Hand-over after the customer visit

The customer supplies builders of carton packing lines. They want a collaborative palletizing robot: a six-axis arm with a vacuum gripper, on its own column, which a line builder sets down at the end of a conveyor. They will take 1,000 a year.

**The work**
- It stacks cartons on two pallets of 1,200 × 800 × 144 mm, one on each side, long side toward the robot. The stack ends 1.5 m above the floor.
- Cartons measure 300 × 250 to 400 × 300 mm, are 250 to 350 mm high and weigh up to 8 kg.
- Payload at the tool face is 12.5 kg, gripper included.
- Base and shoulder turn at 120°/s, the other joints at 180°/s.

**The place**
- Pallets arrive by hand truck. They must end up in the same place each time, and the controller must know that they are there.
- What stands between the pallets may be 600 mm wide and 1.6 m long.
- Conveyor heights differ, so the installer must be able to set the arm's height over at least 130 mm. It is set once.
- The hall is dry, with cardboard dust: IP54.
- People work beside it without a fence, so ISO 10218-1 applies. If power fails at standstill, the carton may sink 30 mm at most.

**What it connects to**
- The line's control box gives 48 V, 615 W at most, and 24 V for gripper and sensors. Compressed air is at hand.
- Some builders hang their own tools on the arm, so the tool face is ISO 9409-1-50-4-M6.
- Some have their own stands. The arm's foot takes four M8 screws on a 170 mm circle and two 8 mm pins, 120 mm apart and 10 mm off centre.
- Two fitters lift the arm by hand: 38 kg at most without column and gripper.

A failed joint must be exchangeable on site. Processes and suppliers are open.

## Design

**The far corner sets the arm**

A pallet lies against the floor frame, its near edge 264 mm from the arm's upright axis and one end 700 mm behind it. The smallest carton in the far corner has its centre at 939 and 550 mm, a radius of 1,088 mm. In the lowest layer its top is 394 mm above the floor.

I choose an upper arm of 612.7 mm and a forearm of 571.55 mm, with the shoulder 1,341 mm above the floor. With the gripper pointing down, the flange then reaches a radius of 1,096 mm at that height. That is 8 mm to spare with the arm straight, which is no margin. A longer arm would put the wrists' own weight further out as well. Instead, a cranked plate sets the cups 150 mm beside the flange. With the crank outward, the flange stands at only 962 mm.

A powered lifting column is the other way to reach the top layer. At the top setting, the arm can hold a 350 mm carton with its underside at 1,583 mm over that same corner, which clears a 1.5 m stack. So the column has no drive.

**What the joints must carry**

The worst pose is the arm level and stretched, with the carton 1.454 m from the shoulder. An 8 kg carton asks 8 × 9.81 × 1.454 = 114 Nm. A 2 kg gripper adds about 27 Nm and the arm itself about 125 Nm, both estimated from masses still to be weighed.

| Axis | Needs, 8 kg carton | Rated | Peak |
|---|---|---|---|
| Base | acceleration only | 281 Nm | 330 Nm |
| Shoulder | 266 Nm | 281 Nm | 330 Nm |
| Elbow | 127 Nm | 140 Nm | 150 Nm |
| Wrist 1 | 29 Nm | 47 Nm | 55 Nm |
| Wrist 2 | 14 Nm | 47 Nm | 55 Nm |
| Wrist 3 | acceleration only, axis upright | 47 Nm | 55 Nm |

The base turns about 39 kg m² (10 kg × 1.45², about 12 for the arm and about 6 for the rotor through its gear), so 281 Nm brings it to 120°/s in about 0.3 s.

**One joint in three sizes**

One size for all six would save drawings. But a large joint weighs about 5 kg more than a wrist joint, and 5 kg at 1.3 m costs the shoulder 64 Nm that it doesn't have. So there are two large joints of 150 mm, an elbow of 116 mm and three wrists of 90 mm.

Each has a bought frameless 48 V motor and a hollow 101:1 strain wave gear with a crossed roller bearing. A planetary gear with its motor alongside would need another way for the wires; here they pass through the middle. Rated torque is motor torque × 101 × 0.8, or the gear's permitted average if that is less. The large motor gives 4 × 101 × 0.8 = 323 Nm, so its gear limits it to 281 Nm. At 120°/s that motor turns at 2,020 rpm; the others turn at 3,030 rpm at 180°/s.

**A pin brake that can slip**

A friction brake's coil must hold back the full brake spring whenever the arm works. I use a four-armed steel star on the rotor and a small catch, which a 2 W solenoid pulls clear. Without current, the catch rises between the arms.

A rigid stop would overload the gear, so the star sits between friction linings. In the large joint a disc spring presses with 320 N: 2 × 0.35 × 320 N × 18.25 mm = 4.1 Nm, or 414 Nm at the output. That is above the 330 Nm peak.

The price is sag. The rotor can turn up to a quarter turn before it is caught, which is 0.9° at the output. At full stretch the shoulder then lets the carton sink 23 mm, the elbow 13 mm and wrist 1 another 4 mm: 40 mm before the linings slip.

**Housings, tubes and clamps**

A housing has a bulkhead inside, with the gear on one side and the motor on the other, and a port in its flank. Steel cores couldn't be drawn out of that. At 6,000 housings a year I cast them in A356 by gravity over a sand core, heat treat them to T6 and machine the seats. The barrels' walls are 3.2 to 4 mm.

The arm's tubes are 6061: 108 × 5 mm for the upper arm and 85 × 2 mm for the forearm, bonded to turned ends. At the elbow the forearm sees about 127,000 × 42.5 / 449,000 = 12 MPa. The flange's axis lies within 2 mm of the upper arm's plane, so the load hardly twists that tube.

Large connections are held by two clamp halves with two screws, and three dowels carry the torque. At 414 Nm each 5 mm dowel takes 414 / (3 × 0.051) = 2.7 kN, if they share evenly. The wrists are too slim for clamps and have eight M4 screws. Rubber rings cover both kinds.

The lids are moulded in ASA. The base is turned and milled from 6061.

**The column and the pallets' place**

In the hardest emergency stop, when a brake catches the moving arm, the shoulder passes 414 Nm. With the arm upright, the slowed mass also pushes with about 340 N at shoulder height, so the floor sees 414 + 340 × 1.34 = 870 Nm. The stand's own weight resists tipping with only 105 × 9.81 × 0.26 = 268 Nm. It must be anchored. The anchors stand 360 mm apart across the frame, so each of two takes 1.2 kN.

The column is a 125 mm steel box tube in a 150 mm one, both with 6 mm walls. A pin sets four heights 50 mm apart, eight M10 screws press the inner tube onto brass pads, and a stop screw ends its travel. Under 266 Nm the tubes bend by about 0.2 mm at the carton.

The frame is welded from box tube, with laser-cut decks. Pallets pass a bevelled guide, lie along an aluminium rub strip and stop at a cross bar. Two bought sensors with paddles confirm each pallet.

**Cups**

Four bellows cups with 50 mm mouths at 0.8 bar pull 628 N, eight times the carton's weight. They slide in slots to suit the carton. A bought Venturi generator sits directly above them. Its valve is open without current, because one that closes would drop the carton in a power failure. If the compressed air fails, the carton still drops: the generator needs a non-return valve, and how long the cups then hold on board is to be tested.

**Wires inside, air outside**

Power and bus run from board to board through the joints. The gripper's 8 mm air tube and 6 mm cable need 14 mm side by side, and the wrist's bore is 12 mm. They run outside in a 34 mm conduit.

Each joint has encoders on motor and output. A second processor on each board watches the output and can cut the supply of gate drivers and brake.

**Building and exchanging joints**

Each joint is built and run in on the bench. On site the stand is anchored first, then the arm grows outward from the base. Wires are plugged in before the lids go on; conduit and gripper come last. To exchange a joint, the fitter hangs the arm beyond it in a sling, takes off the lids, pushes the rubber rings aside, unplugs the wires and opens the clamps or screws.

**Against the brief**

The model below has none of the second catches, scanners, wider frame, third pallet sensors and non-return valve that this text asks for; all hold up its release.

- Pallet reach: met at the far corner, missed beside the shoulder. With the column at its top setting, the arm clears a full top layer at the far corner. At the two lower settings a 350 mm carton comes 17 and 67 mm short of that. So the controller starts the top layer in that corner and fills the far row first, over only 1,500 − 350 = 1,150 mm. In the next row the flange stands at 770 mm at most. There even the lowest setting lifts the carton's underside to 1,191 + 1,003 − 607 = 1,587 mm: the shoulder's height and the arm's rise, less wrist, gripper and carton. But when the arm points along the frame, the shoulder's lid reaches 176 − 80 + 174 = 270 mm toward a pallet, and a full stack can begin at 264 mm. So the frame must hold the pallets further apart, within the 600 mm, and the reach be worked out again. The rows beside the column and the conduit's slack are to be tested.
- 8 kg cartons: not shown yet. The estimate leaves only 15 Nm at the shoulder and 13 Nm at the elbow, so arm and gripper must be weighed, and lightened if they use that up. Grip on dusty board is to be tested.
- 12.5 kg payload: met within peak torque. Held level at full stretch it asks 12.5 × 9.81 × 1.304 + 125 = 285 Nm, 4 Nm over the gear's 281 Nm. But those limit the average while the gear turns; at rest the motor holds the load with 285 / 101 = 2.8 of its 4 Nm. How warm its windings get in a long hold is to be tested.
- Speed on 615 W: met for swinging: the controller eases the end of the acceleration, where 281 Nm would take 281 × 2.09 / 0.8 = 734 W. Lifting a full carton at full stretch and 120°/s would take 266 × 2.09 / 0.8 = 695 W, so the controller slows that move: missed. Is 615 × 0.8 / 266 = 1.85 rad/s, or 106°/s, less what the boards, the other joints and the motor's own heat take, enough for the customer there? Of the joints that turn at 180°/s the elbow takes most, 127 × 3.14 / 0.8 = 498 W: met, one at a time.
- Space between the pallets: met, 540 mm over guides and paddles and 1,443 mm long. The 796 mm stop bar lies behind the pallets.
- Pallet location and detection: met at the stop end. No sensor notices if the pallet's other end stands off the rub strip, so each pallet needs a third one there, and how straight pallets come to lie is to be tested.
- Height setting: met, 150 mm. It needs a hoist.
- Arm mass: 33.5 kg estimated, to be weighed.
- Sinking without power: missed at full stretch, where it can reach 40 mm plus slip. The catch's delay and slip are to be tested. If power fails at standstill, each board shorts its motor's windings with the charge left in its capacitors, to slow the fall. Each joint also needs a second catch, 45° out of step with the first, which halves the 40 mm. Where its solenoid and leads find room between the lid's posts and the rear plate's screws has to be worked out.
- IP54: to be tested.
- Work without a fence, ISO 10218-1: missed. At full stretch the carton moves at 1.454 × 2.09 = 3.0 m/s, so safety scanners that also see behind loaded pallets must slow the arm when someone comes near, to a speed found by measuring contact forces. Where the scanners stand, clear of conveyor and hand truck, has to be worked out.
- Tool face and foot pattern: met, with four M6 threads on a 50 mm circle, and four holes for M8 screws on 170 mm with 8 mm pin holes 120 mm apart and 10 mm off centre.
- Exchange on site: met. Each connection opens with two M5 or eight M4 screws, and the wires end in plugs; on wrist 2 the conduit's strap comes off too.

Two more points stay open: how evenly the dowels share their load, and the encoder rings' track radii, which must be confirmed with the read heads' supplier before ordering.

design.py (build123d, millimetres) builds the pieces and their assembly, and ends with product, the parts list, where each made piece names the folder of its shop programs. Its other words: bodies: what moves as one, the first standing still; joins: how the copies of a body hold; joints: a tree, each at 0 in the pose drawn; stops: copies that meet at the end of a range; couples: gears, screws, belts and cables; cables: drawn only; order: each copy with the way it comes from, and how far; show: about six seconds of the product at work; stands: false if it is held, hung or bolted down; mounted: what a wall, door or bench holds; yearly: how many are made in a year; spec: the ratings, loads, sizes and flows of such a product; drives: what moves each axis; tools: tool points with their payload; unit: two parts of one bought reducer or screw. Part 1 of 4:

FILE: design.py
"""Six-axis collaborative arm with a vacuum gripper, on a palletizing column."""

import math
from dataclasses import dataclass, replace
from functools import cache

from build123d import *


# Axes
SHOULDER_HEIGHT, UPPER_ARM, FOREARM = 180.7, 612.7, 571.55
UPPER_ARM_OFFSET, FOREARM_OFFSET, WRIST_OFFSET = 176, 39, 174.15  # sideways from axis 1
WRIST_2_LENGTH, WRIST_3_LENGTH = 119.85, 116.55
RATIO = 101  # 200 teeth on the fixed flexspline, 202 on the circular spline
TURN, LIFT, BEND, TILT, ROLL = -71, 58, 102, 90, 68

PITCH = {3: 0.5, 4: 0.7, 5: 0.8, 6: 1, 8: 1.25, 10: 1.5, 12: 1.75}
CLEARANCE = {3: 3.4, 4: 4.5, 5: 5.5, 6: 6.6, 8: 10, 12: 13.5}
CAP_HEAD = {3: (5.5, 2.5), 4: (7, 3), 5: (8.5, 4), 6: (10, 5), 8: (13, 6), 10: (16, 8)}  # head, key
SUNK_HEAD = 2.24  # ISO 10642, times the thread
LEAD_IN, FIT, PILOT, BOND = 0.5, 0.02, 0.04, 0.04  # chamfer; play a side in close seats, at pilots and in bonded seats
EDGE_BREAK = 0.3  # cut edges that a hand meets are chamfered so far in the programs, or the piece is tumbled
CENTRING, GRIP = 0.016, 0.015  # a side: mean play of the H7/h6 seats that centre the gear on the rotor; interference of wave generator and cable tube

# Clamped connections, measured from the shoulder of the socket
CLAMP_BAND, CLAMP_FACE, CLAMP_WIDTH = 14, 7, 12
LIP_DROP, NECK_DROP, LIP_TIP, LIP_ROOT = 13, 15, 3.2, 3.75  # with 4 N m on the clamp screws the lips bend with 75 MPa at most
CLAMP_SCREW_DROP, CLAMP_GAP, CLAMP_SEAT, CLAMP_BORE = 7.5, 2.5, 4.5, 8.9
CLAMP_WINDOW, CLAMP_THREAD = 8, 12
DOWEL_ANGLES, DOWEL_PRESS, DOWEL_PLAY = (0, 90, 180), 0.02, 0.1
RING_THICKNESS, RING_SQUEEZE, SLIDE_GAP = 2, 0.5, 1  # each edge of a flat ring is pressed back so far

# Screwed wrist connections
COLLAR_BAND, COLLAR_BORE, COLLAR_SCREW_AT, COLLAR_SCREWS, COLLAR_THREAD = 10.5, 39, 5.4, 8, 7.5

# What all joints share; heights are above the rear plate
OUTPUT_SCREWS, GEAR_SCREWS = [[(k + 0.5) * 360 / count for k in range(count)] for count in (16, 12)]
PLATE_T, PLATE_SCREWS = 5, (60, 120, 240, 300)
SPRING_ROOM, BEARING_LIP, CAP_T, CAP_SCREWS = 1.5, 1.5, 2, (90, 210, 330)  # the rear bearing is clamped; the front one floats on a wave spring
BRAKE_Z, BRAKE_T, BRAKE_ARMS, ARM_ROOT, ARM_TIP = 4.5, 1.5, 4, 12, 2.5
LINING_T, PRESSURE_T, NUT_TOP, NUT_PITCH, NUT_HOLE = 0.5, 1, 12, 1, 3
PRESSURE_Z = BRAKE_Z + BRAKE_T + LINING_T
PIN_R, CATCH_R, CATCH_PLAY, CATCH_Z, CATCH_T, STROKE, SOLENOID_NOSE = 2.5, 4.5, 0.1, 0.3, 3.5, 3.5, 8
BOARD_HEIGHT, BOARD_T, FOIL_T, COVER_T, STANDOFF_STUD = 18, 1.6, 0.3, 1, 8
LEAD_NOTCH, LEAD_ASIDE, MOTOR_LEADS_Y, GUARD_T, HEAD_ROOM = 9, -16, -3, 2, 6
TUBE_STEP, TUBE_SEAT, BUSH_FLANGE, BUSH_LENGTH = 0.2, 7.5, 0.8, 4.5
TUBE_END, BUSH_LIP, BUSH_FLARE = 0.8, 0.5, 1.5  # the tube and the lip that covers it end so far under the board's top

# Encoders: two-track nonius rings, whose poles of 1.28 and 1.5 mm reach no neighbour
ENCODER_TOP, AIR_GAP, READ_HEAD = 14.5, 0.4, (6.4, 14)
MOTOR_RING, OUTPUT_RING_R, OUTPUT_RING_T = (20.5, 28), 17.25, 1.5
MASTER_POLES = {"motor": (64, 1.28), "output": (32, 1.5)}  # pole pairs and pole length of the outer track, for iC-MU and iC-MU150
MASTER_TRACK_R = {kind: round(pairs * pole / math.pi, 1) for kind, (pairs, pole) in MASTER_POLES.items()}
TRACK_SPACING = 3.6  # inward to the nonius track; a chip has a row of sensors over each track, and its centre midway between them
READERS = {kind: (MASTER_TRACK_R[kind] - TRACK_SPACING / 2, angle) for kind, angle in (("motor", 270), ("output", 135))}

# Lids
RIM_SLANT, LID_SLANT, LID_WALL, LID_DRAFT = 17, 5, 2.2, 1.5
RIM_STRETCH = 1 / math.cos(math.radians(RIM_SLANT))
BEAD_OUT, BEAD_HIGH, RECESS_R, CROWN = 1.6, 6.8, 3.8, 2
RECESS_WALL, RECESS_ROUND, BOSS_ROUND, LID_FILLET = 1.8, 0.5, 2, LID_WALL / 2  # the round at a recess's floor clears the screw's washer
GASKET_T, GASKET_W, GASKET_GAP, SKIRT_GAP = 3, 3, 2, 0.4  # the bead hides the foam


@dataclass(frozen=True)
class Port:
    """A clamped connection."""
    r: float
    pilot_r: float
    dowel_r: float
    dowel: int  # twice as long as it is thick

    dowel_depth = property(lambda port: port.dowel + 0.5)


@dataclass(frozen=True)
class Plug:
    """A plug in its header. The poles lie along y; the wires leave a lying one toward +x, the others upward."""
    sold_as: str
    poles: int
    pitch: float
    hole: float
    length: float
    width: float
    height: float
    grams: float
    lying: bool = False
    lugs: bool = False


PLUGS = {
    "motor": Plug("MR30 keyed plug and right-angle header, 3 poles, 30 A peak", 3, 3.5, 1.9, 19.6, 13, 5.2, 3, True, True),
    "power": Plug("XT30 keyed plug and right-angle header, 2 poles, 15 A", 2, 5, 1.9, 19.6, 10.2, 5.2, 2.5, True, True),
    "bus": Plug("PH keyed plug and header, 2 poles, 2 A", 2, 2, 0.75, 4.5, 5.9, 8, 0.3),
    "brake": Plug("ZH keyed plug and header, 2 poles, 1 A", 2, 1.5, 0.7, 3.5, 4.5, 5.6, 0.15),
    "feed": Plug("XH keyed plug and header, 2 poles, 3 A", 2, 2.5, 1, 5.8, 7.4, 9.8, 0.5),
    "tool": Plug("PH keyed plug and side-entry header, 8 poles, 2 A", 8, 2, 0.75, 8.4, 17.9, 4.8, 1, True),
    "gauge": Plug("ZH keyed plug and header, 4 poles, 1 A", 4, 1.5, 0.7, 3.5, 7.5, 5.6, 0.25),
}
PIN_TAIL, LUG_AT, LUG_HOLE = 3.4, 10, 1


@dataclass(frozen=True)
class Size:
    """A joint. Its z runs from the housing's output end to the lid; the side port points along +x."""
    name: str
    r: float
    wall: float
    port: Port | None  # None: screwed
    port_z: float
    neck: float
    blend: float
    rim_z: float
    lid_z: float
    lid_round: float
    posts: tuple
    post_r: float
    upper_post: float
    ribs: tuple
    gear: int
    gear_nm: float  # the highest average torque that the reducer's maker permits
    gear_r: float
    mouth_r: float
    race_r: float
    spline_r: float
    pitch_r: float
    flange_t: float
    spline_t: float
    race_t: float
    brim_t: float
    bolt: int
    output_r: float
    fixed_r: float
    output_screw: int
    gear_screw: int
    shaft: int
    bearing: str
    bearing_r: float
    bearing_mid_r: float
    bearing_t: float
    seal_r: float
    stator_r: float
    gap_r: float
    stator_z: float
    stator_t: float
    can_z: float
    brake_angle: float
    brake_r: float
    disc_t: float
    disc_free: float
    disc_fitted: float
    wire: float
    amps: int
    motor_nm: float
    peak_nm: float
    speed: float

    band = property(lambda j: CLAMP_BAND if j.port else COLLAR_BAND)
    zone = property(lambda j: j.band + SLIDE_GAP)
    shaft_r = property(lambda j: j.shaft / 2)
    tube_r = property(lambda j: math.floor(j.shaft / 2 - 3))
    hub_r = property(lambda j: j.shaft / 2 + 2.5)
    hub_top = property(lambda j: PRESSURE_Z + PRESSURE_T + j.disc_fitted)
    clutch_r = property(lambda j: j.shaft / 2 + 9)
    cap_screw_r = property(lambda j: j.bearing_r + 6.5)
    tube_z = property(lambda j: j.flange_t - 11)
    race_z = property(lambda j: j.flange_t + j.spline_t)
    seat_z = property(lambda j: j.race_z + 1 + j.race_t + j.brim_t)
    floor_z = property(lambda j: j.seat_z + 1.5 + j.wall)
    ledge_z = property(lambda j: j.race_z + 1 + j.gear_screw)
    boss_z = property(lambda j: j.floor_z - j.bearing_t - 6)
    plate_z = property(lambda j: j.can_z + PLATE_T)
    plate_r = property(lambda j: j.r - j.wall - 0.6)
    plate_screw_r = property(lambda j: j.stator_r + 3.75)
    board_z = property(lambda j: j.plate_z + BOARD_HEIGHT)
    cover_z = property(lambda j: j.board_z + BOARD_T + j.upper_post)
    recess_z = property(lambda j: j.cover_z + COVER_T + LID_WALL)
    bead_x = property(lambda j: -j.r * tan(RIM_SLANT) * tan(LID_DRAFT))
    star_r = property(lambda j: j.brake_r - 1.5)
    well_r = property(lambda j: j.star_r + 0.7)
    flat_x = property(lambda j: j.well_r + GUARD_T)
    link_wire = property(lambda j: max(j.wire, LINK_WIRE))
    rated_nm = property(lambda j: min(round(j.motor_nm * RATIO * 0.8), j.gear_nm))


BASE_R, BASE_FOOT, BASE_HEIGHT = 95, 20, 86
LARGE_PORT, ELBOW_PORT, FOREARM_PORT = Port(75, 43, 51, 5), Port(58, 32, 37, 4), Port(54, 29, 33.5, 4)
LARGE_PORT_Z = SHOULDER_HEIGHT - BASE_HEIGHT - CLAMP_BAND - SLIDE_GAP
WRIST_PORT_Z, WRIST_2_PORT_Z = 52, 56
LINK_WIRE, BUS_WIRE, WIRE_BEND = 2.4, 1.4, 3.1  # the 48 V pair is 1.5 mm2 or more up to the last joint; bend radius in diameters
WIRE_ROOM, WIRE_VEER = 0.25, 26  # from the board's edge; the 48 V pair veers toward the middle of the flat, where the housing leaves most room

# The reducers have the pilots and bolt circles of hat-type units of sizes 32, 25 and 17.
LARGE = Size(
    "Large", r=75, wall=4, port=LARGE_PORT, port_z=LARGE_PORT_Z, neck=UPPER_ARM_OFFSET - LARGE_PORT_Z - CLAMP_BAND - SLIDE_GAP, blend=5,
    rim_z=135, lid_z=168, lid_round=11, posts=(30, 90, 150, 210, 270, 330), post_r=66, upper_post=13, ribs=(120, 150, 210, 240),
    gear=32, gear_nm=281, gear_r=71, mouth_r=71, race_r=58, spline_r=55, pitch_r=40.5, flange_t=10, spline_t=20, race_t=24, brim_t=5,
    bolt=5, output_r=50, fixed_r=66, output_screw=35, gear_screw=40,
    shaft=25, bearing="6005", bearing_r=23.5, bearing_mid_r=16, bearing_t=12, seal_r=17.5,
    stator_r=56.75, gap_r=35, stator_z=74, stator_t=36, can_z=115, brake_angle=180, brake_r=63, disc_t=0.7, disc_free=1.6, disc_fitted=1,
    wire=2.8, amps=25, motor_nm=4, peak_nm=330, speed=120)
ELBOW = Size(
    "Elbow", r=58, wall=3.5, port=ELBOW_PORT, port_z=62, neck=64, blend=4.5,
    rim_z=106, lid_z=131, lid_round=9, posts=(45, 135, 225, 315), post_r=50, upper_post=8, ribs=(120, 150, 210, 240),
    gear=25, gear_nm=140, gear_r=55, mouth_r=55, race_r=44.5, spline_r=42.5, pitch_r=31.5, flange_t=8, spline_t=15, race_t=18, brim_t=3,
    bolt=4, output_r=38.5, fixed_r=51, output_screw=30, gear_screw=30,
    shaft=25, bearing="6805", bearing_r=18.5, bearing_mid_r=14.4, bearing_t=7, seal_r=16.5,
    stator_r=42.5, gap_r=26, stator_z=52, stator_t=32, can_z=87, brake_angle=180, brake_r=48, disc_t=0.6, disc_free=1.35, disc_fitted=1,
    wire=2.4, amps=16, motor_nm=1.8, peak_nm=150, speed=180)
WRIST = Size(
    "Wrist", r=45, wall=3.2, port=None, port_z=WRIST_PORT_Z, neck=WRIST_2_LENGTH - WRIST_2_PORT_Z - COLLAR_BAND - SLIDE_GAP, blend=7,
    rim_z=87, lid_z=113, lid_round=7, posts=(60, 180, 300), post_r=37, upper_post=6, ribs=(120, 180, 240),
    gear=17, gear_nm=51, gear_r=40, mouth_r=41.5, race_r=33, spline_r=30, pitch_r=21.6, flange_t=6, spline_t=12, race_t=14, brim_t=3,
    bolt=3, output_r=27, fixed_r=37, output_screw=25, gear_screw=25,
    shaft=20, bearing="6804", bearing_r=16, bearing_mid_r=11.9, bearing_t=7, seal_r=14,
    stator_r=27, gap_r=16.5, stator_z=42, stator_t=27, can_z=72, brake_angle=150, brake_r=34, disc_t=0.4, disc_free=1.1, disc_fitted=0.7,
    wire=1.8, amps=8, motor_nm=0.58, peak_nm=55, speed=180)
WRIST_2 = replace(WRIST, port_z=WRIST_2_PORT_Z, neck=WRIST_OFFSET - FOREARM_OFFSET - WRIST_PORT_Z - COLLAR_BAND - SLIDE_GAP)
CAST_ROUND, CORE_WEB = 2, 4
NECK_STEP = 0.6  # a cast neck lies so far under its flat ring

# Base
BASE_BOLT_R, BASE_BOLT_HOLE, BASE_BOLT_BORE, BASE_BOLT_SEAT = 85, 8.5, 13.6, 16
SCALLOP_Z, SCALLOP_R, SCALLOP_AT = 26, 20, 97.5
BASE_CAVITY_R, BASE_ROOF, BASE_ROOF_T, BASE_PIN, BASE_PIN_DEPTH = 52, 72, 8, 8, 9
BASE_PINS = [(side * 60, 10) for side in (1, -1)]  # the hole, the slot
POCKET_STEPS, POCKET_CORNER = ((76, 66), (81, 46), (87, 24)), 13  # radius, depth
PIN_BOSS_R, BOLT_BOSS_R, LOBE_AT, LOBE_R = 11, SCALLOP_R + 4.5, (51, 34), 15
CABLE_NOTCH, GLAND_HOLE, GLAND_PLATE_R, GLAND_PLATE_T, GLAND_SCREW_R, GLAND_SCREWS = 13, 17, 19, 5, 14.5, (30, 150, 270)
ROOF_HOLES, ROOF_HOLE, ROOF_HOLE_DEPTH = [(side * 21, y) for side in (1, -1) for y in (14, 38)], 3, 4

# Tubes and elbow counterpart
UPPER_TUBE_R, FORE_TUBE_R = 54, 42.5
UPPER_TUBE_WALL, FORE_TUBE_WALL, BEND_WALL, TUBE_LAP = 5, 2, 3.5, 22
SHOULDER_FLARE, ELBOW_FLARE, FOREARM_FLARE, WRIST_FLARE = 24, 12, 18, 12
BEND_Z = UPPER_ARM_OFFSET - FOREARM_OFFSET - ELBOW.port_z - ELBOW.zone
BEND_NECK = 62
UPPER_TUBE = UPPER_ARM - LARGE.neck - ELBOW.neck - 2 * CLAMP_BAND - SHOULDER_FLARE - ELBOW_FLARE
FORE_TUBE = FOREARM - BEND_NECK - WRIST.neck - CLAMP_BAND - COLLAR_BAND - FOREARM_FLARE - WRIST_FLARE

# Tool flange, from its face inward; the face is ISO 9409-1-50-4-M6
TOOL_LENGTH = WRIST_3_LENGTH - WRIST.port_z - WRIST.zone
TOOL_BOLT_R, TOOL_PILOT_R, TOOL_PILOT_T, TOOL_RECESS_R, TOOL_PIN = 25, 31.5, 6.5, 15.75, 6
TOOL_PLATE_R, TOOL_PLATE_T, SOCKET_Z, SOCKET_ANGLE = 41, 11, 44, 90
SENSOR_Z, SENSOR_T, SENSOR_RIM_R, SENSOR_HUB_R, WEB_T = 20, 7, 36, 12, 8
WINDOW_R, WINDOW_W, WINDOW_SPAN, TOOL_BOARD_R, TOOL_BOARD_SCREW_R = 24.5, 12, 44, 38.5, 34.5
TOOL_BOSS_R, TOOL_BOSS_Z, TOOL_THREAD, TOOL_PIN_DEPTH, SENSOR_DOWEL_R, SENSOR_DOWELS = 30, 15, 10, 6.5, 14, (30, 210)
TOOL_SEAL, TOOL_SEAL_Z, TOOL_GROOVE, SPACER_T = 1.5, 9, (2, 0.9), 1.5  # the O-ring is squeezed 20%
WEB_TOP = SENSOR_Z + SENSOR_T + WEB_T
TOOL_BOARD_Z = WEB_TOP + SPACER_T

# Gripper; z runs away from the flange
OFFSET, OFFSET_NEAR_R, COUPLING_R, OFFSET_WAIST_R = 150, 34, 37.5, 320
OFFSET_FRONT, OFFSET_BACK = ((30, 14), (110, -12)), ((34, 0), (112, -22))  # where the crank begins and ends
OFFSET_SLOTS, OFFSET_SLOT, OFFSET_SEAT = (19, 44, 69), (36, 14), 8  # the slots are measured down the slope
OFFSET_CHAMFER, OFFSET_SLOT_CHAMFER, OFFSET_CHANNEL = 2.5, 2, (20, 3)
OFFSET_SLOPE = math.degrees(math.atan2(OFFSET_FRONT[0][1] - OFFSET_FRONT[1][1], OFFSET_FRONT[1][0] - OFFSET_FRONT[0][0]))
ARM_T, ARM_REACH, COUPLING_T, COUPLING_RECESS, COUPLING_SEAT, GENERATOR_BOLT_R = 5, 135, 14, (35.5, 3), 3.5, 31
COUPLING_Z = OFFSET_FRONT[1][1] + ARM_T
GENERATOR_Z, GENERATOR_T = COUPLING_Z + COUPLING_T - COUPLING_RECESS[1], 60
BRACKET_Z, BRACKET_T, BRACKET_ARM, BRACKET_SLOT = GENERATOR_Z + GENERATOR_T, 5, 40, 14.5
BRACKET_HOLES = [(u * x, v * y) for x, y in ((23, 22), (15, 15), (14, 28)) for v in (1, -1) for u in (1, -1)]
BRACKET_SCREWS = BRACKET_HOLES[:6]  # the other holes are spare
CUP_R, CUP_ANGLES, CUP_T, CARTON_Z = 100, (65, 115, 245, 295), 30, 140
CUP_NECK, CUP_SPIGOT, CUP_SCREW, CUP_SCREW_HEAD = 9, (6, 8), (8, 10), (10, 3)  # the screw's head squeezes the cup's neck 11%
CARTON, CARTON_ASIDE = (330, 265, 350), (15, 10)

# Conduit
CONDUIT, CONDUIT_CLAMP, CONDUIT_SCREWS, PRONG, PRONG_ANGLES = 34, (64, 45, 20), 50, 22, (0, 45, 135, 180, 225, 315)
STRAP_AT, STRAP_ANGLE, HOLDER_OUT = 345, 322, 28
HANGER_Y, HANGER_DROP, HANGER_T = 121, 78, 5

# Column and floor frame
RAIL, RAIL_LENGTH, FRAME_WIDTH = (40, 80, 5), 1400, 520
BEARER, BEARER_Y, FRAME_TOP = (80, 80, 8), 130, RAIL[1]
FOOT, FOOT_BOLTS, FOOT_WASHER, ANCHORS = (240, 296, 15), (200, 2 * BEARER_Y), 1.6, 360
DECK_T, DECK_MIDDLE, DECK_WAIST, DECK_STEPS, DECK_GAP, DECK_SCREWS = 3, 196, 142, (295, 600), 1, 160
DECK_PORT, DECK_PORTS, DECK_WINDOW, DECK_WINDOW_Y, BOX_HOLE, BOX_HOLES = 50, (332, 462), (110, 50, 8), 200, 12, (140, (265, 634))
BATTEN, BATTEN_Y = (30, 300, 5), (310, 585)  # under the seams
BATTEN_SCREWS = BATTEN_Y[1] - BATTEN_Y[0]
OUTER, OUTER_TOP, OUTER_Z = (150, 150, 6), 920, FRAME_TOP + FOOT[2]
INNER, INNER_LENGTH = (125, 125, 6), 520
MOUNT_Z, TOP_T, TOP_R, TOP_WIDTH, HAND_HOLE_R = 1160, 10, 140, 200, 109
INNER_Z, COLUMN_STEP = MOUNT_Z - TOP_T - INNER_LENGTH, (OUTER[0] - INNER[0]) / 2
INDEX_Z, INDEX_PITCH, INDEX_HOLES, INDEX_HOLE, INDEX_PIN = OUTER_TOP - 100, 50, 4, 12, 10
INDEX_FLANGE, INDEX_SPIGOT, INDEX_SCREWS = (58, 26, 5), 14, 44
COLUMN_TRAVEL, STOP_Z, STOP_SLOT, STOP_OVERRUN = (INDEX_HOLES - 1) * INDEX_PITCH, OUTER_TOP - 230, 12, 2  # at the lower stop the top plate is 77 above the tube
RELIEF, RELIEF_DEPTH, RELIEF_CORNER = 25, 10, 6.5  # notches that keep tube and weld from the robot's bolt and pin holes
STRIP, STRIP_Y, STRIP_SCREWS = (22, 470, 5), 38, 9
STRIP_HEIGHTS = (INNER_Z + 35 + STRIP[1] / 2, INNER_Z + STRIP[1] / 2)  # the screws of the second pair clear the conduit hanger
LOCK_SCREW, LOCK_LENGTH, LOCK_HEIGHTS = 10, 16, (OUTER_TOP - 35, OUTER_TOP - 195)  # 6 N m and threadlocker; the tips press the bare strips with 110 MPa at most
PAD, PAD_Y, PAD_SCREWS, PAD_HEIGHTS = (24, 28, 6.5), 41, ((6, 7), (-6, -7)), (OUTER_TOP - 16, OUTER_TOP - 240)
TYPE_PLATE, TYPE_PLATE_SCREWS, TYPE_PLATE_Z = (80, 54, 1), (70, 44), OUTER_Z + 55
CROSS_LENGTH, RAIL_X, END_Y = FRAME_WIDTH - 2 * RAIL[0], (FRAME_WIDTH - RAIL[0]) / 2, (RAIL_LENGTH - RAIL[0]) / 2
SIDE_SCREW_X, SIDE_DECK_SCREWS, MIDDLE_DECK_SCREWS = RAIL_X + 8, (-636, -330, -60, 60, 330, 636), (BEARER_Y + 22, END_Y)

# A pallet comes in past the guide, and lies along the rub strip and against the stop bar
GUIDE, GUIDE_BEVEL, GUIDE_Y, GUIDE_SCREWS = (60, 30, 10), (8, 6), 650, 36
RUB_STRIP, RUB_SCREWS = (50, 1310, 4), (-560, -280, 0, 280, 560)
STOP_BAR, STOP_BAR_Y, DECK_TOP = 790, -(RAIL_LENGTH + RAIL[0]) / 2, FRAME_TOP + DECK_T
PALLET_SENSOR, PALLET_SENSOR_SCREWS, PALLET_SENSOR_SEAT, PALLET_SENSOR_BACK, END_SENSOR_X = (26, 56, 75), 84, 4, 16, 332
SENSOR_LEAD, SENSOR_LEAD_AT, SENSOR_LEAD_HOLE, SENSOR_EXIT, SENSOR_EXIT_X = 3, 33, 7, 16, 120

UP, DOWN = (Align.CENTER, Align.CENTER, Align.MIN), (Align.CENTER, Align.CENTER, Align.MAX)
OUTWARD = Rot(0, 90, 0)  # turns z along +x
FLIP = Rot(180, 0, 0)
DIAGONALS, QUARTERS = (45, 135, 225, 315), (0, 90, 180, 270)


# Features

def tan(degrees):
    return math.tan(math.radians(degrees))


def polar(r, degrees):
    return r * math.cos(math.radians(degrees)), r * math.sin(math.radians(degrees))


def around(r, angles, z=0, then=Location()):
    """Places on a circle about z."""
    return [Rot(0, 0, a) * Pos(r, 0, z) * then for a in angles]


def evenly(count, start=0):
    return [start + k * 360 / count for k in range(count)]


def band(r0, r1, z0, z1):
    """The section of a plain ring."""
    return [(r0, z0), (r1, z0), (r1, z1), (r0, z1)]


def section(points, plane):
    """A third number rounds that corner."""
    with BuildSketch(plane) as sketch:
        Polygon(*[point[:2] for point in points], align=None)
        for x, y, radius in (point for point in points if len(point) == 3):
            fillet(sketch.vertices().sort_by_distance((x, y, 0))[0], radius)
    return sketch.sketch


def turned(points, mode=Mode.ADD, at=Location()):
    """Revolves a section of (r, z) points about the z of a place."""
    revolve(section(points, Plane(at * Plane.XZ.location)), at.z_axis, mode=mode)


def bore(d, depth):
    Cylinder(d / 2, depth, align=DOWN, mode=Mode.SUBTRACT)


def tapped(d, depth):
    """A blind thread, drilled two pitches deeper."""
    bore(d, depth)
    bore(d - PITCH[d], depth + 2 * PITCH[d])


def countersunk(d, depth):
    bore(CLEARANCE[d], depth)
    Cone(d / 2, SUNK_HEAD * d / 2, (SUNK_HEAD - 1) * d / 2, align=DOWN, mode=Mode.SUBTRACT)


def slanted(z, degrees):
    """A plane through the axis at z that rises toward the side port."""
    return Plane(Pos(0, 0, z) * Rot(0, -degrees, 0))


def blend(part, radius):
    """Rounds the saddle where a neck meets its barrel."""
    fillet(part.edges().filter_by(GeomType.BSPLINE), radius)


def make_turned(points):
    with BuildPart() as part:
        turned(points)
    return part.part


def port_of(j):
    """The shoulder of a housing's side port, z outward."""
    return Pos(j.neck, 0, j.port_z) * OUTWARD


def collar_screws(r, z=0):
    return around(r, evenly(COLLAR_SCREWS), z + COLLAR_SCREW_AT, OUTWARD)


def dowel_holes(port, z=0, then=Location()):
    return around(port.dowel_r, DOWEL_ANGLES, z + CLAMP_FACE, then)


def socket_lip(port, z=0):
    """From the shoulder round the lip to the mouth of the pilot bore."""
    face = z + CLAMP_FACE
    return [(port.r - NECK_DROP, z), (port.r - NECK_DROP, face - LIP_ROOT), (port.r - LIP_DROP, face - LIP_TIP), (port.r - LIP_DROP, face),
            (port.pilot_r + LEAD_IN, face), (port.pilot_r, face - LEAD_IN)]


def spigot_lip(port, z=0):
    """From the end of the pilot round the lip to the shoulder."""
    face, pilot = z + CLAMP_FACE, port.pilot_r - PILOT
    return [(port.pilot_r - 4, face - 3), (pilot - LEAD_IN, face - 3), (pilot, face - 3 + LEAD_IN), (pilot, face), (port.r - LIP_DROP, face),
            (port.r - LIP_DROP, face + LIP_TIP), (port.r - NECK_DROP, face + LIP_ROOT), (port.r - NECK_DROP, z + CLAMP_BAND)]


def socket_profile(port):
    if port:
        return [(port.r - NECK_DROP, -2), *socket_lip(port)[1:], (port.pilot_r, -2)]
    outer = WRIST.r - RING_THICKNESS
    return [(outer, -2), (outer, COLLAR_BAND), (COLLAR_BORE + LEAD_IN, COLLAR_BAND), (COLLAR_BORE, COLLAR_BAND - LEAD_IN), (COLLAR_BORE, -2)]


def add_socket(port, at):
    """The lip with its dowel holes, or the collar with its countersinks."""
    turned(socket_profile(port), at=at)
    if port:
        with Locations(*[at * place for place in dowel_holes(port)]):
            bore(port.dowel + DOWEL_PLAY, port.dowel_depth)
    else:
        with Locations(*[at * place for place in collar_screws(WRIST.r - RING_THICKNESS)]):
            countersunk(4, 6)


# Joint housings

def port_bore(j):
    return j.port.pilot_r if j.port else COLLAR_BORE


def housing_skin(j, stock=0):
    """Barrel and neck; stock is what the casting has on its end faces."""
    with BuildPart() as part:
        with Locations(Pos(0, 0, -20) * Rot(0, 0, 180)):
            Cylinder(j.r, j.lid_z + 40, align=UP)
        with Locations(Pos(0, 0, j.port_z) * OUTWARD):
            Cylinder(j.r - NECK_STEP, j.neck + 20, align=UP)
        blend(part, j.blend)
        split(bisect_by=slanted(j.rim_z + stock, RIM_SLANT), keep=Keep.BOTTOM)
        split(bisect_by=Plane.XY.offset(-stock), keep=Keep.TOP)
        split(bisect_by=Plane.YZ.offset(j.neck + stock), keep=Keep.BOTTOM)
    return part.part


def gear_bore(j):
    step = [(j.mouth_r, j.race_z - 1), (j.gear_r, j.race_z + 1)] if j.mouth_r > j.gear_r else []
    return [(j.mouth_r + LEAD_IN, 0), (j.mouth_r, LEAD_IN), *step, (j.gear_r, j.seat_z), (j.race_r, j.seat_z)]


def motor_bore(j):
    """Stator seat, bearing seat and seal seat, from the lid end."""
    seat, shoulder = j.bearing_r + 0.005, j.floor_z - j.bearing_t - SPRING_ROOM
    return [(j.stator_r + LEAD_IN, j.can_z), (j.stator_r, j.can_z - LEAD_IN), (j.stator_r, j.stator_z + 3), (j.stator_r - 1, j.stator_z + 3),
            (j.stator_r - 1, j.floor_z), (seat + LEAD_IN, j.floor_z), (seat, j.floor_z - LEAD_IN), (seat, shoulder),
            (j.seal_r, shoulder), (j.seal_r, j.boss_z)]


def housing_frame(j, stock=0):
    """Gear chamber, bulkhead, motor can, bosses and ribs"""
    can, top, boss = j.stator_r + j.wall, j.can_z + stock, j.bearing_r + j.wall
    with BuildPart() as part:
        with Locations(*around(j.plate_screw_r, PLATE_SCREWS, j.ledge_z - 1)):
            Cylinder(3.7, top - j.ledge_z + 1, align=UP)
        with Locations(*around((can + j.r - 2) / 2, j.ribs, j.ledge_z - 1)):
            Box(j.r - can, 3, j.can_z - j.ledge_z - 12, align=UP)
        turned([(j.r - 0.3, -10), (j.r - 0.3, j.ledge_z), (can, j.ledge_z, CAST_ROUND), (can, top), *[(r - stock, z + stock) for r, z in motor_bore(j)[:-1]],
                (j.seal_r - stock, j.boss_z), (boss, j.boss_z, CAST_ROUND), (boss + 0.6, j.seat_z + 1.5, CAST_ROUND),
                (j.race_r - 1.5, j.seat_z + 1.5),
                (j.race_r + stock, j.seat_z - stock), (j.gear_r - stock, j.seat_z - stock),
                *[(r - stock, z - stock / 2) for r, z in gear_bore(j)[-3:1:-1]], (j.mouth_r - stock, -10)])
    return part.part


def port_bridge(j):
    """Metal joins the gear chamber to a clamped port's end wall, where the sand core would be too thin between them"""
    end_wall, chamber = j.neck - 5, j.r - 0.3
    with BuildPart() as part:
        with Locations((end_wall, 0)):
            Box(3 * CORE_WEB, 2 * math.sqrt(chamber ** 2 - (end_wall - CORE_WEB) ** 2), j.port_z, align=UP)
        Cylinder(j.r - j.wall / 2, j.port_z, align=UP, mode=Mode.SUBTRACT)
        with Locations(port_of(j)):
            Cylinder(port_bore(j) + LEAD_IN, j.r, mode=Mode.SUBTRACT)
    return part.part


def housing_room(j, stock=0):
    """All that is hollow in a housing."""
    with BuildPart() as part:
        with Locations(Pos(0, 0, -5) * Rot(0, 0, 180)):
            Cylinder(j.r - j.wall - stock / 10, j.lid_z + 5, align=UP)
        turned([(0, -j.neck), (j.r - j.wall - 1, -j.neck), (j.r - j.wall - 1, -7), (j.r - j.wall - 2, -5), (port_bore(j) - stock, -5),
                (port_bore(j) - stock, 15), (0, 15)], at=port_of(j))
        if j.mouth_r - stock > j.r - j.wall:
            turned(band(0, j.mouth_r - stock, -5, j.seat_z))
        add(housing_frame(j, stock), mode=Mode.SUBTRACT)
        if j.port:
            add(port_bridge(j), mode=Mode.SUBTRACT)
        with Locations((j.stator_r, MOTOR_LEADS_Y, j.stator_z + j.stator_t - 7)):  # way for the motor's leads
            Box(14, 13, 16, align=UP)
        with Locations(brake_place(j, j.can_z - 21) * Pos(-6, 0, 0)):  # room for the solenoid beside the stator
            Box(12, 14, 25, align=UP)
    return part.part


@cache
def make_housing(j):
    with BuildPart() as part:
        add(housing_skin(j))
        add(housing_room(j), mode=Mode.SUBTRACT)
        Cone(j.mouth_r + LEAD_IN, j.mouth_r - LEAD_IN, 2 * LEAD_IN, align=UP, mode=Mode.SUBTRACT)
        add_socket(j.port, port_of(j))
        with Locations(*around(j.fixed_r, GEAR_SCREWS, j.ledge_z)):
            bore(j.bolt, j.ledge_z - j.seat_z)
        with Locations(*around(j.plate_screw_r, PLATE_SCREWS, j.can_z)):
            tapped(3, 9)
    return part.part


def lid_body(j, inset=0, below=0):
    """The lid's drafted, crowned cup, or with an inset the room in it."""
    low, high = j.rim_z - j.r, j.lid_z + 20
    top = slanted(j.lid_z + CROWN - inset, LID_SLANT).location
    radius = lambda z: j.r - inset + (j.rim_z - z) * tan(LID_DRAFT)
    with BuildPart() as part:
        turned([(0, low), (radius(low), low), (radius(high), high), (0, high)])
        with BuildSketch(Plane(top * Plane.XZ.location)):
            with BuildLine():
                crown = Bezier((0, 0), (-j.r, 0), (-2 * j.r, -4 * CROWN))
                Polyline(crown @ 1, (-2 * j.r, 50), (0, 50), crown @ 0)
            make_face()
        revolve(axis=top.z_axis, mode=Mode.SUBTRACT)
        fillet(part.faces().sort_by(Axis.Z)[-1].edges(), j.lid_round - inset)
        split(bisect_by=slanted(j.rim_z + SKIRT_GAP - below, RIM_SLANT), keep=Keep.TOP)
    return part.part


def lid_bead(j):
    with BuildPart() as part:
        with Locations((j.bead_x, 0, j.rim_z)):
            Cylinder(j.r + BEAD_OUT, 2 * j.r)
        split(bisect_by=slanted(j.rim_z + BEAD_HIGH, RIM_SLANT), keep=Keep.BOTTOM)
        fillet(part.faces().sort_by(Axis.Z)[-1].edges(), 4)
        split(bisect_by=slanted(j.rim_z + SKIRT_GAP, RIM_SLANT), keep=Keep.TOP)
    return part.part


def gasket_seat(j):
    with BuildPart() as part:
        with Locations((j.bead_x, 0, j.rim_z)):
            Cylinder(j.r + 0.5, 2 * j.r)
            Cylinder(j.r - GASKET_W - 0.5, 2 * j.r, mode=Mode.SUBTRACT)
        split(bisect_by=slanted(j.rim_z + GASKET_GAP * RIM_STRETCH, RIM_SLANT), keep=Keep.BOTTOM)
        split(bisect_by=slanted(j.rim_z - 3, RIM_SLANT), keep=Keep.TOP)
    return part.part


def screw_recess(r, corner, height=25):
    """The drafted recess round a lid screw, or the boss behind it; it runs out along x."""
    flank = [(r, 0, corner), (r + height * tan(LID_DRAFT), height)]
    with BuildPart() as part:
        revolve(section([(0, 0), *flank, (0, height)], Plane.YZ), Axis.Z, 180)
        extrude(section(flank + [(-y, *rest) for y, *rest in reversed(flank)], Plane.YZ), amount=16, dir=(1, 0, 0))
    return part.part


def lid_room(j):
    boss = screw_recess(RECESS_R + RECESS_WALL, BOSS_ROUND)
    with BuildPart() as part:
        add(lid_body(j, LID_WALL, below=8))
        with Locations(*around(j.post_r, j.posts, j.recess_z - LID_WALL)):
            add(boss, mode=Mode.SUBTRACT)
        fillet(part.edges(Select.NEW), LID_FILLET)  # where the bosses meet crown and side wall
        add(gasket_seat(j))
    return part.part


def lid_outside(j):
    recess = screw_recess(RECESS_R, RECESS_ROUND)
    with BuildPart() as part:
        add(lid_body(j))
        add(lid_bead(j))
        for angle in j.posts:  # each screw's recess runs out over the edge, above the bead
            bead = j.rim_z + BEAD_HIGH + polar(j.r, angle)[0] * tan(RIM_SLANT)
            floor = max(j.recess_z, math.ceil(bead + 1))
            with Locations(*around(j.post_r, [angle], floor)):
                add(recess, mode=Mode.SUBTRACT)
            if floor > j.recess_z:
                with Locations(*around(j.post_r, [angle], j.recess_z)):
                    Cone(RECESS_R - 0.3, RECESS_R - 0.1, 10, align=UP, mode=Mode.SUBTRACT)
        with Locations(*around(j.post_r, j.posts, j.recess_z)):
            bore(CLEARANCE[3], LID_WALL)
    return part.part


@cache
def make_lid(j):
    with BuildPart() as part:
        add(lid_outside(j))
        add(lid_room(j), mode=Mode.SUBTRACT)
    return part.part


def make_gasket(j):
    with BuildPart() as part:
        with BuildSketch():
            Ellipse(j.r * RIM_STRETCH, j.r)
            Ellipse((j.r - GASKET_W) * RIM_STRETCH, j.r - GASKET_W, mode=Mode.SUBTRACT)
        extrude(amount=GASKET_T)
    return part.part


# Inside the joints

def output_flange_profile(j):
    rim, top, recess = j.mouth_r - 1.6, j.flange_t + 1.5, j.tube_z - 1.3
    seat, floor = j.tube_r - TUBE_STEP - GRIP, j.tube_z - 0.3
    seal, pilot, spigot = j.hub_r + 3.5, j.pitch_r + 1.5 - FIT, COLLAR_BORE - PILOT
    front = spigot_lip(j.port, -j.zone) if j.port else [(22.5, -j.zone), (spigot - LEAD_IN, -j.zone), (spigot, LEAD_IN - j.zone), (spigot, -SLIDE_GAP)]
    return [(j.tube_r - 1, recess), (front[0][0], recess), *front, (rim, -SLIDE_GAP), (rim, 3.5), (rim - LEAD_IN, 4), (j.spline_r, 4),
            (j.spline_r, j.flange_t), (pilot, j.flange_t), (pilot, top - LEAD_IN), (pilot - LEAD_IN, top), (seal + LEAD_IN, top), (seal, top - LEAD_IN),
            (seal, top - 4), (seal - 2, top - 4), (seal - 2, top - 5), (seat + LEAD_IN, top - 5), (seat, top - 5 - LEAD_IN), (seat, floor), (j.tube_r - 1, floor)]


def make_output_flange(j):
    with BuildPart() as part:
        turned(output_flange_profile(j))
        with Locations(*around(j.output_r, OUTPUT_SCREWS, j.flange_t)):
            bore(CLEARANCE[j.bolt], 6)
        with Locations(*around(j.output_r, OUTPUT_SCREWS, j.flange_t - 5)):
            bore(CAP_HEAD[j.bolt][0] + 0.5, 20)
        if j.port:
            with Locations(*dowel_holes(j.port, -j.zone, FLIP)):
                bore(j.port.dowel - DOWEL_PRESS, j.port.dowel_depth)
        else:
            with Locations(*collar_screws(COLLAR_BORE, -j.zone)):
                tapped(4, COLLAR_THREAD)
    return part.part


def slide_ring_profile(j):
    inner, tight, lip = j.mouth_r - 1.5, j.mouth_r + 0.04, 0.2 - SLIDE_GAP
    return [(inner, lip), (j.r - 0.5, lip), (j.r - 0.5, 0), (tight, 0), (tight, 3.5), (j.mouth_r - LEAD_IN, 4), (inner, 4)]


def make_slide_ring(j):
    return make_turned(slide_ring_profile(j))


def cable_tube_profile(j):
    r, end, top = j.tube_r, j.tube_r - TUBE_STEP, j.board_z + BOARD_T - TUBE_END
    seat, ring = j.tube_z + TUBE_SEAT + 1, j.plate_z + ENCODER_TOP - OUTPUT_RING_T
    return [(r - 1, j.tube_z), (end - 0.3, j.tube_z), (end, j.tube_z + LEAD_IN), (end, seat), (r, seat), (r, ring), (end, ring), (end, top - LEAD_IN), (end - 0.3, top), (r - 1, top)]


def make_cable_tube(j):
    """Pressed into the output flange to a gauge that sets the encoder's air gap. Its far end runs in the board's bush, beside the ring."""
    return make_turned(cable_tube_profile(j))


def tube_bush_profile(j):
    """From the top of the drive board. Pressing closes the bore to 0.03 a side round the tube. The flared lip keeps the wires off the tube's turning end."""
    inner, outer, mouth = j.tube_r - TUBE_STEP + 0.1, j.tube_r + 1.07, j.tube_r - 1.1
    return [(inner, -BUSH_LIP), (inner, 0.3 - BUSH_LENGTH), (inner + 0.3, -BUSH_LENGTH), (outer - 0.3, -BUSH_LENGTH), (outer, LEAD_IN - BUSH_LENGTH), (outer, 0),
            (j.tube_r + 2, 0), (j.tube_r + 2, BUSH_FLANGE), (mouth + BUSH_FLARE, BUSH_FLANGE), (mouth, 0.3 - BUSH_LIP), (mouth, -BUSH_LIP)]


def make_tube_bush(j):
    return make_turned(tube_bush_profile(j))


def shaft_rounds(j):
    """The ground lengths as radius, from and to: the bearings slide over the ends onto their k5 seats."""
    end, seat, first = j.shaft_r - 0.01, j.shaft_r + 0.005, j.floor_z - j.bearing_t
    return (end, j.flange_t - 2, first), (seat, first, j.floor_z), (seat, j.plate_z - j.bearing_t, j.plate_z), (end, j.plate_z, j.plate_z + BRAKE_Z)


def rotor_shaft_profile(j, stock=0):
    """With stock for grinding, each end and its seat are one diameter."""
    (end, front, first), (seat, _, _), (_, rear, _), (_, _, neck) = shaft_rounds(j)
    screw, back = j.shaft_r - 0.01, j.plate_z + NUT_TOP
    end, seat, inner, middle = (seat if stock else end) + stock, seat + stock, j.tube_r + 0.5, math.floor(2 * j.bearing_mid_r) / 2
    return [(inner, front), (end - LEAD_IN, front), (end, front + LEAD_IN), (end, first), (seat, first), (seat, j.floor_z), (middle, j.floor_z),
            (middle, j.stator_z + 1), (middle + 1.5, j.stator_z + 1), (middle + 1.5, j.stator_z + 3), (middle - BOND, j.stator_z + 3), (middle - BOND, rear),
            (seat, rear), (seat, j.plate_z), (end, j.plate_z), (end, neck - 1), (screw, neck), (screw, back - LEAD_IN), (screw - LEAD_IN, back), (inner, back)]


def shaft_flats(j):
    """Across the flats that drive wave generator and brake hub; where the first pair ends and the second begins."""
    return j.shaft - 2, j.race_z - 2, j.plate_z + BRAKE_Z - 1


def flatted(r, across, z=0):
    """A circle with two flats."""
    with BuildSketch(Plane.XY.offset(z)) as sketch:
        Circle(r)
        Rectangle(across, 3 * r, mode=Mode.INTERSECT)
    return sketch.sketch


def make_rotor_shaft(j):
    across, end, start = shaft_flats(j)
    with BuildPart() as part:
        turned(list(dict.fromkeys(rotor_shaft_profile(j))))
        for z, align in ((end, DOWN), (start, UP)):
            with Locations(*around(across / 2 + 2, (0, 180), z)):
                Box(4, j.shaft, end, align=align, mode=Mode.SUBTRACT)
    return part.part


def rear_plate_profile(j):
    seat, lip, pilot, top = j.bearing_r, j.bearing_r - BEARING_LIP, j.stator_r - CENTRING, j.board_z - FOIL_T
    shoulder = j.plate_z - j.bearing_t
    low = shoulder - BEARING_LIP
    return [(lip, low), (seat + 2.5, low), (seat + 2.5, j.can_z - 2), (pilot - LEAD_IN, j.can_z - 2), (pilot, j.can_z - 2 + LEAD_IN), (pilot, j.can_z),
            (j.plate_r, j.can_z), (j.plate_r, top), (j.well_r, top), (j.well_r, j.plate_z), (seat + LEAD_IN, j.plate_z), (seat, j.plate_z - LEAD_IN),
            (seat, shoulder), (lip, shoulder)]


def brake_place(j, z):
    """Where the solenoid stands."""
    return Rot(0, 0, j.brake_angle) * Pos(j.brake_r, 0, z)


def lead_place(j, z, out=2.3):
    """In the notch for the solenoid's leads, so far out from its floor."""
    return Rot(0, 0, j.brake_angle + math.degrees(LEAD_ASIDE / j.brake_r)) * Pos(j.flat_x + out, 0, z)


def lead_notch(j):
    with BuildSketch() as sketch:
        with Locations(lead_place(j, 0, 7)):
            RectangleRounded(14, LEAD_NOTCH, 3.2)
    return sketch.sketch


def make_rear_plate(j):
    """Its rim keeps the wires from the brake, takes the blow on the catch, and carries the drive board and its heat."""
    top = j.board_z - FOIL_T
    with BuildPart() as part:
        turned(rear_plate_profile(j))
        split(bisect_by=Plane.YZ.offset(j.flat_x), keep=Keep.BOTTOM)  # the wires pass outside this flat
        extrude(lead_notch(j), amount=top, mode=Mode.SUBTRACT)
        with Locations(*around(j.plate_screw_r, PLATE_SCREWS, j.plate_z)):
            bore(CLEARANCE[3], PLATE_T)
            Cylinder(HEAD_ROOM / 2, BOARD_HEIGHT, align=UP, mode=Mode.SUBTRACT)
        with Locations(*around(j.cap_screw_r, CAP_SCREWS, j.plate_z)):
            bore(3, PLATE_T + 2)
        with Locations(*around(j.post_r, j.posts, top)):
            tapped(3, STANDOFF_STUD)
        with Locations(brake_place(j, j.plate_z)):
            bore(SOLENOID_NOSE, PLATE_T)
            Cylinder(CATCH_R, BOARD_HEIGHT, align=UP, mode=Mode.SUBTRACT)
    return part.part


def make_bearing_cap(j):
    with BuildPart() as part:
        with BuildSketch():
            Circle(j.bearing_r + 4)
            with Locations(*around(j.cap_screw_r - 3, CAP_SCREWS)):
                SlotCenterToCenter(6, 8)
            Circle(j.bearing_r - BEARING_LIP, mode=Mode.SUBTRACT)
            with Locations(*around(j.cap_screw_r, CAP_SCREWS)):
                Circle(CLEARANCE[3] / 2, mode=Mode.SUBTRACT)
        extrude(amount=CAP_T)
    return part.part


def make_thermal_foil(j):
    """Filled silicone between the board and the rear plate's rim: it passes heat and insulates."""
    with BuildPart() as part:
        with BuildSketch():
            Circle(j.plate_r)
            split(bisect_by=Plane.YZ.offset(j.flat_x), keep=Keep.BOTTOM)
            Circle(j.well_r - 0.8, mode=Mode.SUBTRACT)
            add(lead_notch(j), mode=Mode.SUBTRACT)
            with Locations(*around(j.post_r, j.posts)):
                Circle(1.6, mode=Mode.SUBTRACT)
        extrude(amount=FOIL_T)
    return part.part


def brake_hub_profile(j):
    """As turned: the upper bore is then opened to the shaft's flats."""
    r, seat, inner, face = j.shaft_r, j.shaft_r + FIT, shaft_flats(j)[0] / 2 - 0.3, BRAKE_Z - LINING_T
    return [(seat, 0.3), (seat + 0.3, 0), (r + 1.9, 0), (r + 1.9, face - 1.5), (j.clutch_r, face - 1.5), (j.clutch_r, face), (j.hub_r, face),
            (j.hub_r, j.hub_top - 0.3), (j.hub_r - 0.3, j.hub_top), (inner, j.hub_top), (inner, face), (seat, face)]


def hub_bore(j):
    return flatted(j.shaft_r + 0.15, shaft_flats(j)[0] + 0.1, BRAKE_Z - LINING_T)


def hub_flats(j):
    """Across the flats that drive the pressure washer, and where they begin."""
    return 2 * j.hub_r - 2, PRESSURE_Z - 0.4


def make_brake_hub(j):
    across, start = hub_flats(j)
    with BuildPart() as part:
        turned(brake_hub_profile(j))
        extrude(hub_bore(j), amount=j.hub_top, mode=Mode.SUBTRACT)
        with Locations(*around(across / 2 + 2, (0, 180), start)):
            Box(4, j.shaft, j.hub_top, align=UP, mode=Mode.SUBTRACT)
    return part.part


def make_brake_lining(j):
    return make_turned(band(j.hub_r + 0.15, j.clutch_r, 0, LINING_T))


def make_pressure_washer(j):
    with BuildPart() as part:
        Cylinder(j.clutch_r, PRESSURE_T, align=UP)
        extrude(flatted(j.hub_r + 0.15, hub_flats(j)[0] + 0.3), amount=PRESSURE_T, mode=Mode.SUBTRACT)
    return part.part


def preload_ring_profile(j):
    spigot, top = MOTOR_RING[0] - BOND, ENCODER_TOP - 0.5
    return [(j.shaft_r, j.hub_top), (MOTOR_RING[0] + 2, j.hub_top), (MOTOR_RING[0] + 2, NUT_TOP), (spigot, NUT_TOP), (spigot, top - 0.3), (spigot - 0.3, top),
            (OUTPUT_RING_R + 1.75, top), (OUTPUT_RING_R + 1.75, NUT_TOP), (j.shaft_r, NUT_TOP)]


def nut_holes(j):
    return around(j.shaft_r + 3.5, (0, 180), NUT_TOP)


def make_preload_ring(j):
    """A shaft nut for a pin spanner. Tightened on the hub with 15 N m and threadlocker, it clamps the rear bearing, and fixes the disc spring's
    height and the motor encoder's air gap."""
    with BuildPart() as part:
        turned(preload_ring_profile(j))
        with Locations(*nut_holes(j)):
            bore(NUT_HOLE, NUT_TOP)
    return part.part


def make_disc_spring(j):
    """At its fitted height it presses with 320, 140 or 66 N. The linings then slip at 4.1, 1.8 or 0.7 N m:
    1.3 times the joint's peak torque, and two thirds or less of what the reducer bears for a moment."""
    inner, outer = j.hub_r + 0.2, j.clutch_r - 0.5
    return make_turned([(inner, j.disc_fitted - j.disc_t), (outer - 0.6, 0), (outer, 0), (outer, j.disc_t), (inner + 0.6, j.disc_fitted), (inner, j.disc_fitted)])


def make_brake_ring(j):
    """A light star of 50 HRC strip. Caught at full speed, it has 0.55 J at most, which its tapered arms take up by bending."""
    with BuildPart() as part:
        with BuildSketch() as sketch:
            with PolarLocations(0, BRAKE_ARMS, j.brake_angle + 180 / BRAKE_ARMS):
                Polygon((j.hub_r, -ARM_ROOT / 2), (j.star_r, -ARM_TIP / 2), (j.star_r, ARM_TIP / 2), (j.hub_r, ARM_ROOT / 2), align=None)
            Circle(j.clutch_r)
            for near, radius in ((j.clutch_r, 5), (j.star_r, 0.5)):
                fillet([v for v in sketch.vertices() if abs(math.hypot(v.X, v.Y) - near) < 0.1 and abs(v.Y) > 0.01], radius)
            Circle(j.hub_r + 0.15, mode=Mode.SUBTRACT)
        extrude(amount=BRAKE_T)
    return part.part


def catch_profile():
    r = CATCH_R - CATCH_PLAY
    return [(0, 0), (r, 0), (r, CATCH_T - 0.3), (r - 0.3, CATCH_T), (0, CATCH_T)]


def make_brake_catch():
    """It slides in the rear plate's rim, which backs it where the star strikes; the plunger only lifts it."""
    with BuildPart() as part:
        turned(catch_profile())
        with Locations((0, 0, CATCH_T)):
            countersunk(3, CATCH_T)
    return part.part


def lane_x(j, kind, d):
    """Where a plug's wire passes the flat of rear plate and board. From a lying plug it swings out round the board's edge."""
    bend, clear = WIRE_BEND * d, d / 2 + WIRE_ROOM
    low = bend - PLUGS[kind].height / 2 if PLUGS[kind].lying else 0
    return j.flat_x + bend - math.sqrt((bend - clear) ** 2 - low ** 2)

def plugs(j):
    """Each plug on top of a drive board: its kind and its place."""
    behind = lambda kind, d: round(j.flat_x + d / 2 + 0.1 - WIRE_BEND * d - PLUGS[kind].length, 1)
    return {"motor": ("motor", Pos(behind("motor", j.wire), MOTOR_LEADS_Y)), "port power": ("power", Pos(behind("power", j.link_wire), 11.8)),
            "port bus": ("bus", Pos(j.flat_x - 11, -15)), "centre power": ("power", Pos(0, j.tube_r + 3 + PLUGS["power"].length) * Rot(0, 0, -90)),
            "centre bus": ("bus", Pos(0, -15) * Rot(0, 0, 90))}


def pin_holes(kind):
    """The x, y and diameter of a header's plated holes: its poles, then its lugs."""
    plug = PLUGS[kind]
    half = (plug.poles - 1) / 2 * plug.pitch
    return [(0, k * plug.pitch - half, plug.hole) for k in range(plug.poles)] + [(LUG_AT, side * (half + 3), LUG_HOLE) for side in (-1, 1) if plug.lugs]


def make_plug(kind):
    plug = PLUGS[kind]
    with BuildPart() as part:
        if plug.lying:
            with Locations(((plug.length - 1) / 2, 0)):
                Box(plug.length + 1, plug.width, plug.height, align=UP)
            chamfer(part.edges().filter_by(Axis.X).group_by(Axis.Z)[-1].sort_by(Axis.Y)[0], 1.5)  # key
        else:
            Box(plug.length, plug.width, plug.height * 0.6, align=UP)
            Box(plug.length - 1.2, plug.width - 1.2, plug.height, align=UP)
            with Locations((plug.length / 2 - 0.6, 0)):  # key
                Box(1.2, plug.pitch, plug.height, align=UP)
        if plug.lugs:
            with Locations((LUG_AT, 0)):
                Box(3, plug.width + 2.5, 2, align=UP)
        for x, y, d in pin_holes(kind):
            with Locations((x, y)):
                Cylinder(d / 2 - 0.1, PIN_TAIL, align=DOWN)
    return part.part


def drill_headers(headers):
    for kind, at in headers:
        for x, y, d in pin_holes(kind):
            with Locations(at * Pos(x, y, BOARD_T)):
                bore(d, BOARD_T)


def reader_place(kind, z=0):
    r, angle = READERS[kind]
    return Rot(0, 0, angle) * Pos(r, 0, z)


def make_read_head():
    """Soldered under the drive board, with its sensor chip toward the ring."""
    height = BOARD_HEIGHT - ENCODER_TOP - AIR_GAP
    with BuildPart() as part:
        Box(*READ_HEAD, height - 0.9, align=DOWN)
        Box(5, 5, height, align=DOWN)
    return part.part


def make_drive_board(j):
    with BuildPart() as part:
        with BuildSketch():
            Circle(j.plate_r)
            split(bisect_by=Plane.YZ.offset(j.flat_x), keep=Keep.BOTTOM)
            Circle(j.tube_r + 1, mode=Mode.SUBTRACT)
            with Locations(*around(j.post_r, j.posts)):
                Circle(1.6, mode=Mode.SUBTRACT)
        extrude(amount=BOARD_T)
        drill_headers([*plugs(j).values(), ("brake", lead_place(j, 0))])
    return part.part


def make_cover_plate(j):
    with BuildPart() as part:
        with BuildSketch():
            Circle(j.plate_r - 0.5)
            with Locations((j.r - j.tube_r - 3, 0)):
                RectangleRounded(2 * j.r, 46, 10, mode=Mode.SUBTRACT)
            with Locations(*around(j.post_r, j.posts)):
                Circle(CLEARANCE[3] / 2, mode=Mode.SUBTRACT)
        extrude(amount=COVER_T)
    return part.part


def make_stator(j):
    low, high = j.stator_z, j.stator_z + j.stator_t
    with BuildPart() as part:
        turned(band(j.gap_r, j.stator_r - BOND, low + 3, high - 3))
        with Locations(*around(j.gap_r, evenly(12, 15), low)):  # slot openings
            Box(4, 2, j.stator_t, align=UP, mode=Mode.SUBTRACT)
        turned(band(j.gap_r + 3, j.stator_r - 2, low, high))  # windings
    return part.part


def make_magnet_rotor(j):
    low, high, inner = j.stator_z + 3, j.stator_z + j.stator_t - 3, math.floor(2 * j.bearing_mid_r) / 2
    with BuildPart() as part:
        turned(band(inner, j.gap_r - 0.5, low, high))
        turned(band(0, j.bearing_r + 4, j.plate_z - j.bearing_t - 2 * BEARING_LIP, j.plate_z), Mode.SUBTRACT)  # clears the rear bearing's seat
        with Locations(*around(j.gap_r, evenly(14), low)):  # gaps between the magnets
            Box(5, 1.2, high - low, align=UP, mode=Mode.SUBTRACT)
    return part.part


def make_wave_generator(j):
    """Pressed on the ground shaft, which centres it; the flats carry the torque."""
    across, end, _ = shaft_flats(j)
    with BuildPart() as part:
        turned([(0, j.flange_t - 2.5), (j.hub_r, j.flange_t - 2.5), (j.hub_r, j.flange_t + 3), (j.pitch_r - 0.7, j.flange_t + 3), (j.pitch_r - 0.7, end), (0, end)])
        extrude(flatted(shaft_rounds(j)[0][0] - GRIP, across + 2 * PILOT), amount=end, mode=Mode.SUBTRACT)
    return part.part


def make_flexspline(j):
    inner, under, edge = j.pitch_r - 0.6, j.seat_z - j.brim_t, j.gear_r - CENTRING
    with BuildPart() as part:
        turned([(inner, j.flange_t + 2.5), (j.pitch_r, j.flange_t + 2.5), (j.pitch_r, j.seat_z - 1.2), (j.race_r, j.seat_z - 1.2), (j.race_r, under), (edge, under),
                (edge, j.seat_z - 1), (edge - 1, j.seat_z), (j.race_r, j.seat_z), (j.race_r, j.seat_z - 0.6), (inner, j.seat_z - 0.6)])
        with Locations(*around(j.fixed_r, GEAR_SCREWS, j.seat_z)):
            bore(CLEARANCE[j.bolt], j.brim_t)
    return part.part


def make_circular_spline(j):
    with BuildPart() as part:
        turned(band(j.pitch_r + 0.1, j.spline_r, j.flange_t, j.race_z))
        turned([(0, j.flange_t), (j.pitch_r + 2, j.flange_t), (j.pitch_r + 1.5, j.flange_t + LEAD_IN), (j.pitch_r + 1.5, j.flange_t + 2), (0, j.flange_t + 2)], Mode.SUBTRACT)
        with Locations(*around(j.output_r, OUTPUT_SCREWS, j.race_z)):
            bore(CLEARANCE[j.bolt], j.spline_t)
    return part.part


def raceway(j, play):
    """The crossed rollers, as one ridge"""
    r, middle, half = j.race_r + play, j.race_z + 1 + j.race_t / 2, 0.4 * j.bolt
    return [(r, middle - half), (r + half, middle), (r, middle + half)]


def make_inner_race(j):
    top = j.race_z + j.race_t
    with BuildPart() as part:
        turned([(j.pitch_r + 1, j.race_z), (j.race_r - 0.05, j.race_z), *raceway(j, -0.05), (j.race_r - 0.05, top), (j.pitch_r + 1, top)])
        with Locations(*around(j.output_r, OUTPUT_SCREWS, j.race_z, FLIP)):
            bore(j.bolt, 12)
    return part.part


def make_outer_race(j):
    low, top = j.race_z + 1, j.seat_z - j.brim_t
    with BuildPart() as part:
        turned([(j.gear_r - CENTRING, low), (j.race_r, low), *raceway(j, 0), (j.race_r, top), (j.gear_r - CENTRING, top)])
        with Locations(*around(j.fixed_r, GEAR_SCREWS, top)):
            bore(CLEARANCE[j.bolt], j.race_t)
    return part.part


def ball_track(r, width):
    """The balls in the inner ring's groove, as one ridge"""
    return [(r, width / 2 - 1.2), (r - 0.8, width / 2 - 0.6), (r - 0.8, width / 2 + 0.6), (r, width / 2 + 1.2)]


def make_bearing_inner(j):
    r, t = j.shaft_r, j.bearing_t
    return make_turned([(r, 0.3), (r + 0.3, 0), (j.bearing_mid_r, 0), *ball_track(j.bearing_mid_r, t), (j.bearing_mid_r, t), (r + 0.3, t), (r, t - 0.3)])
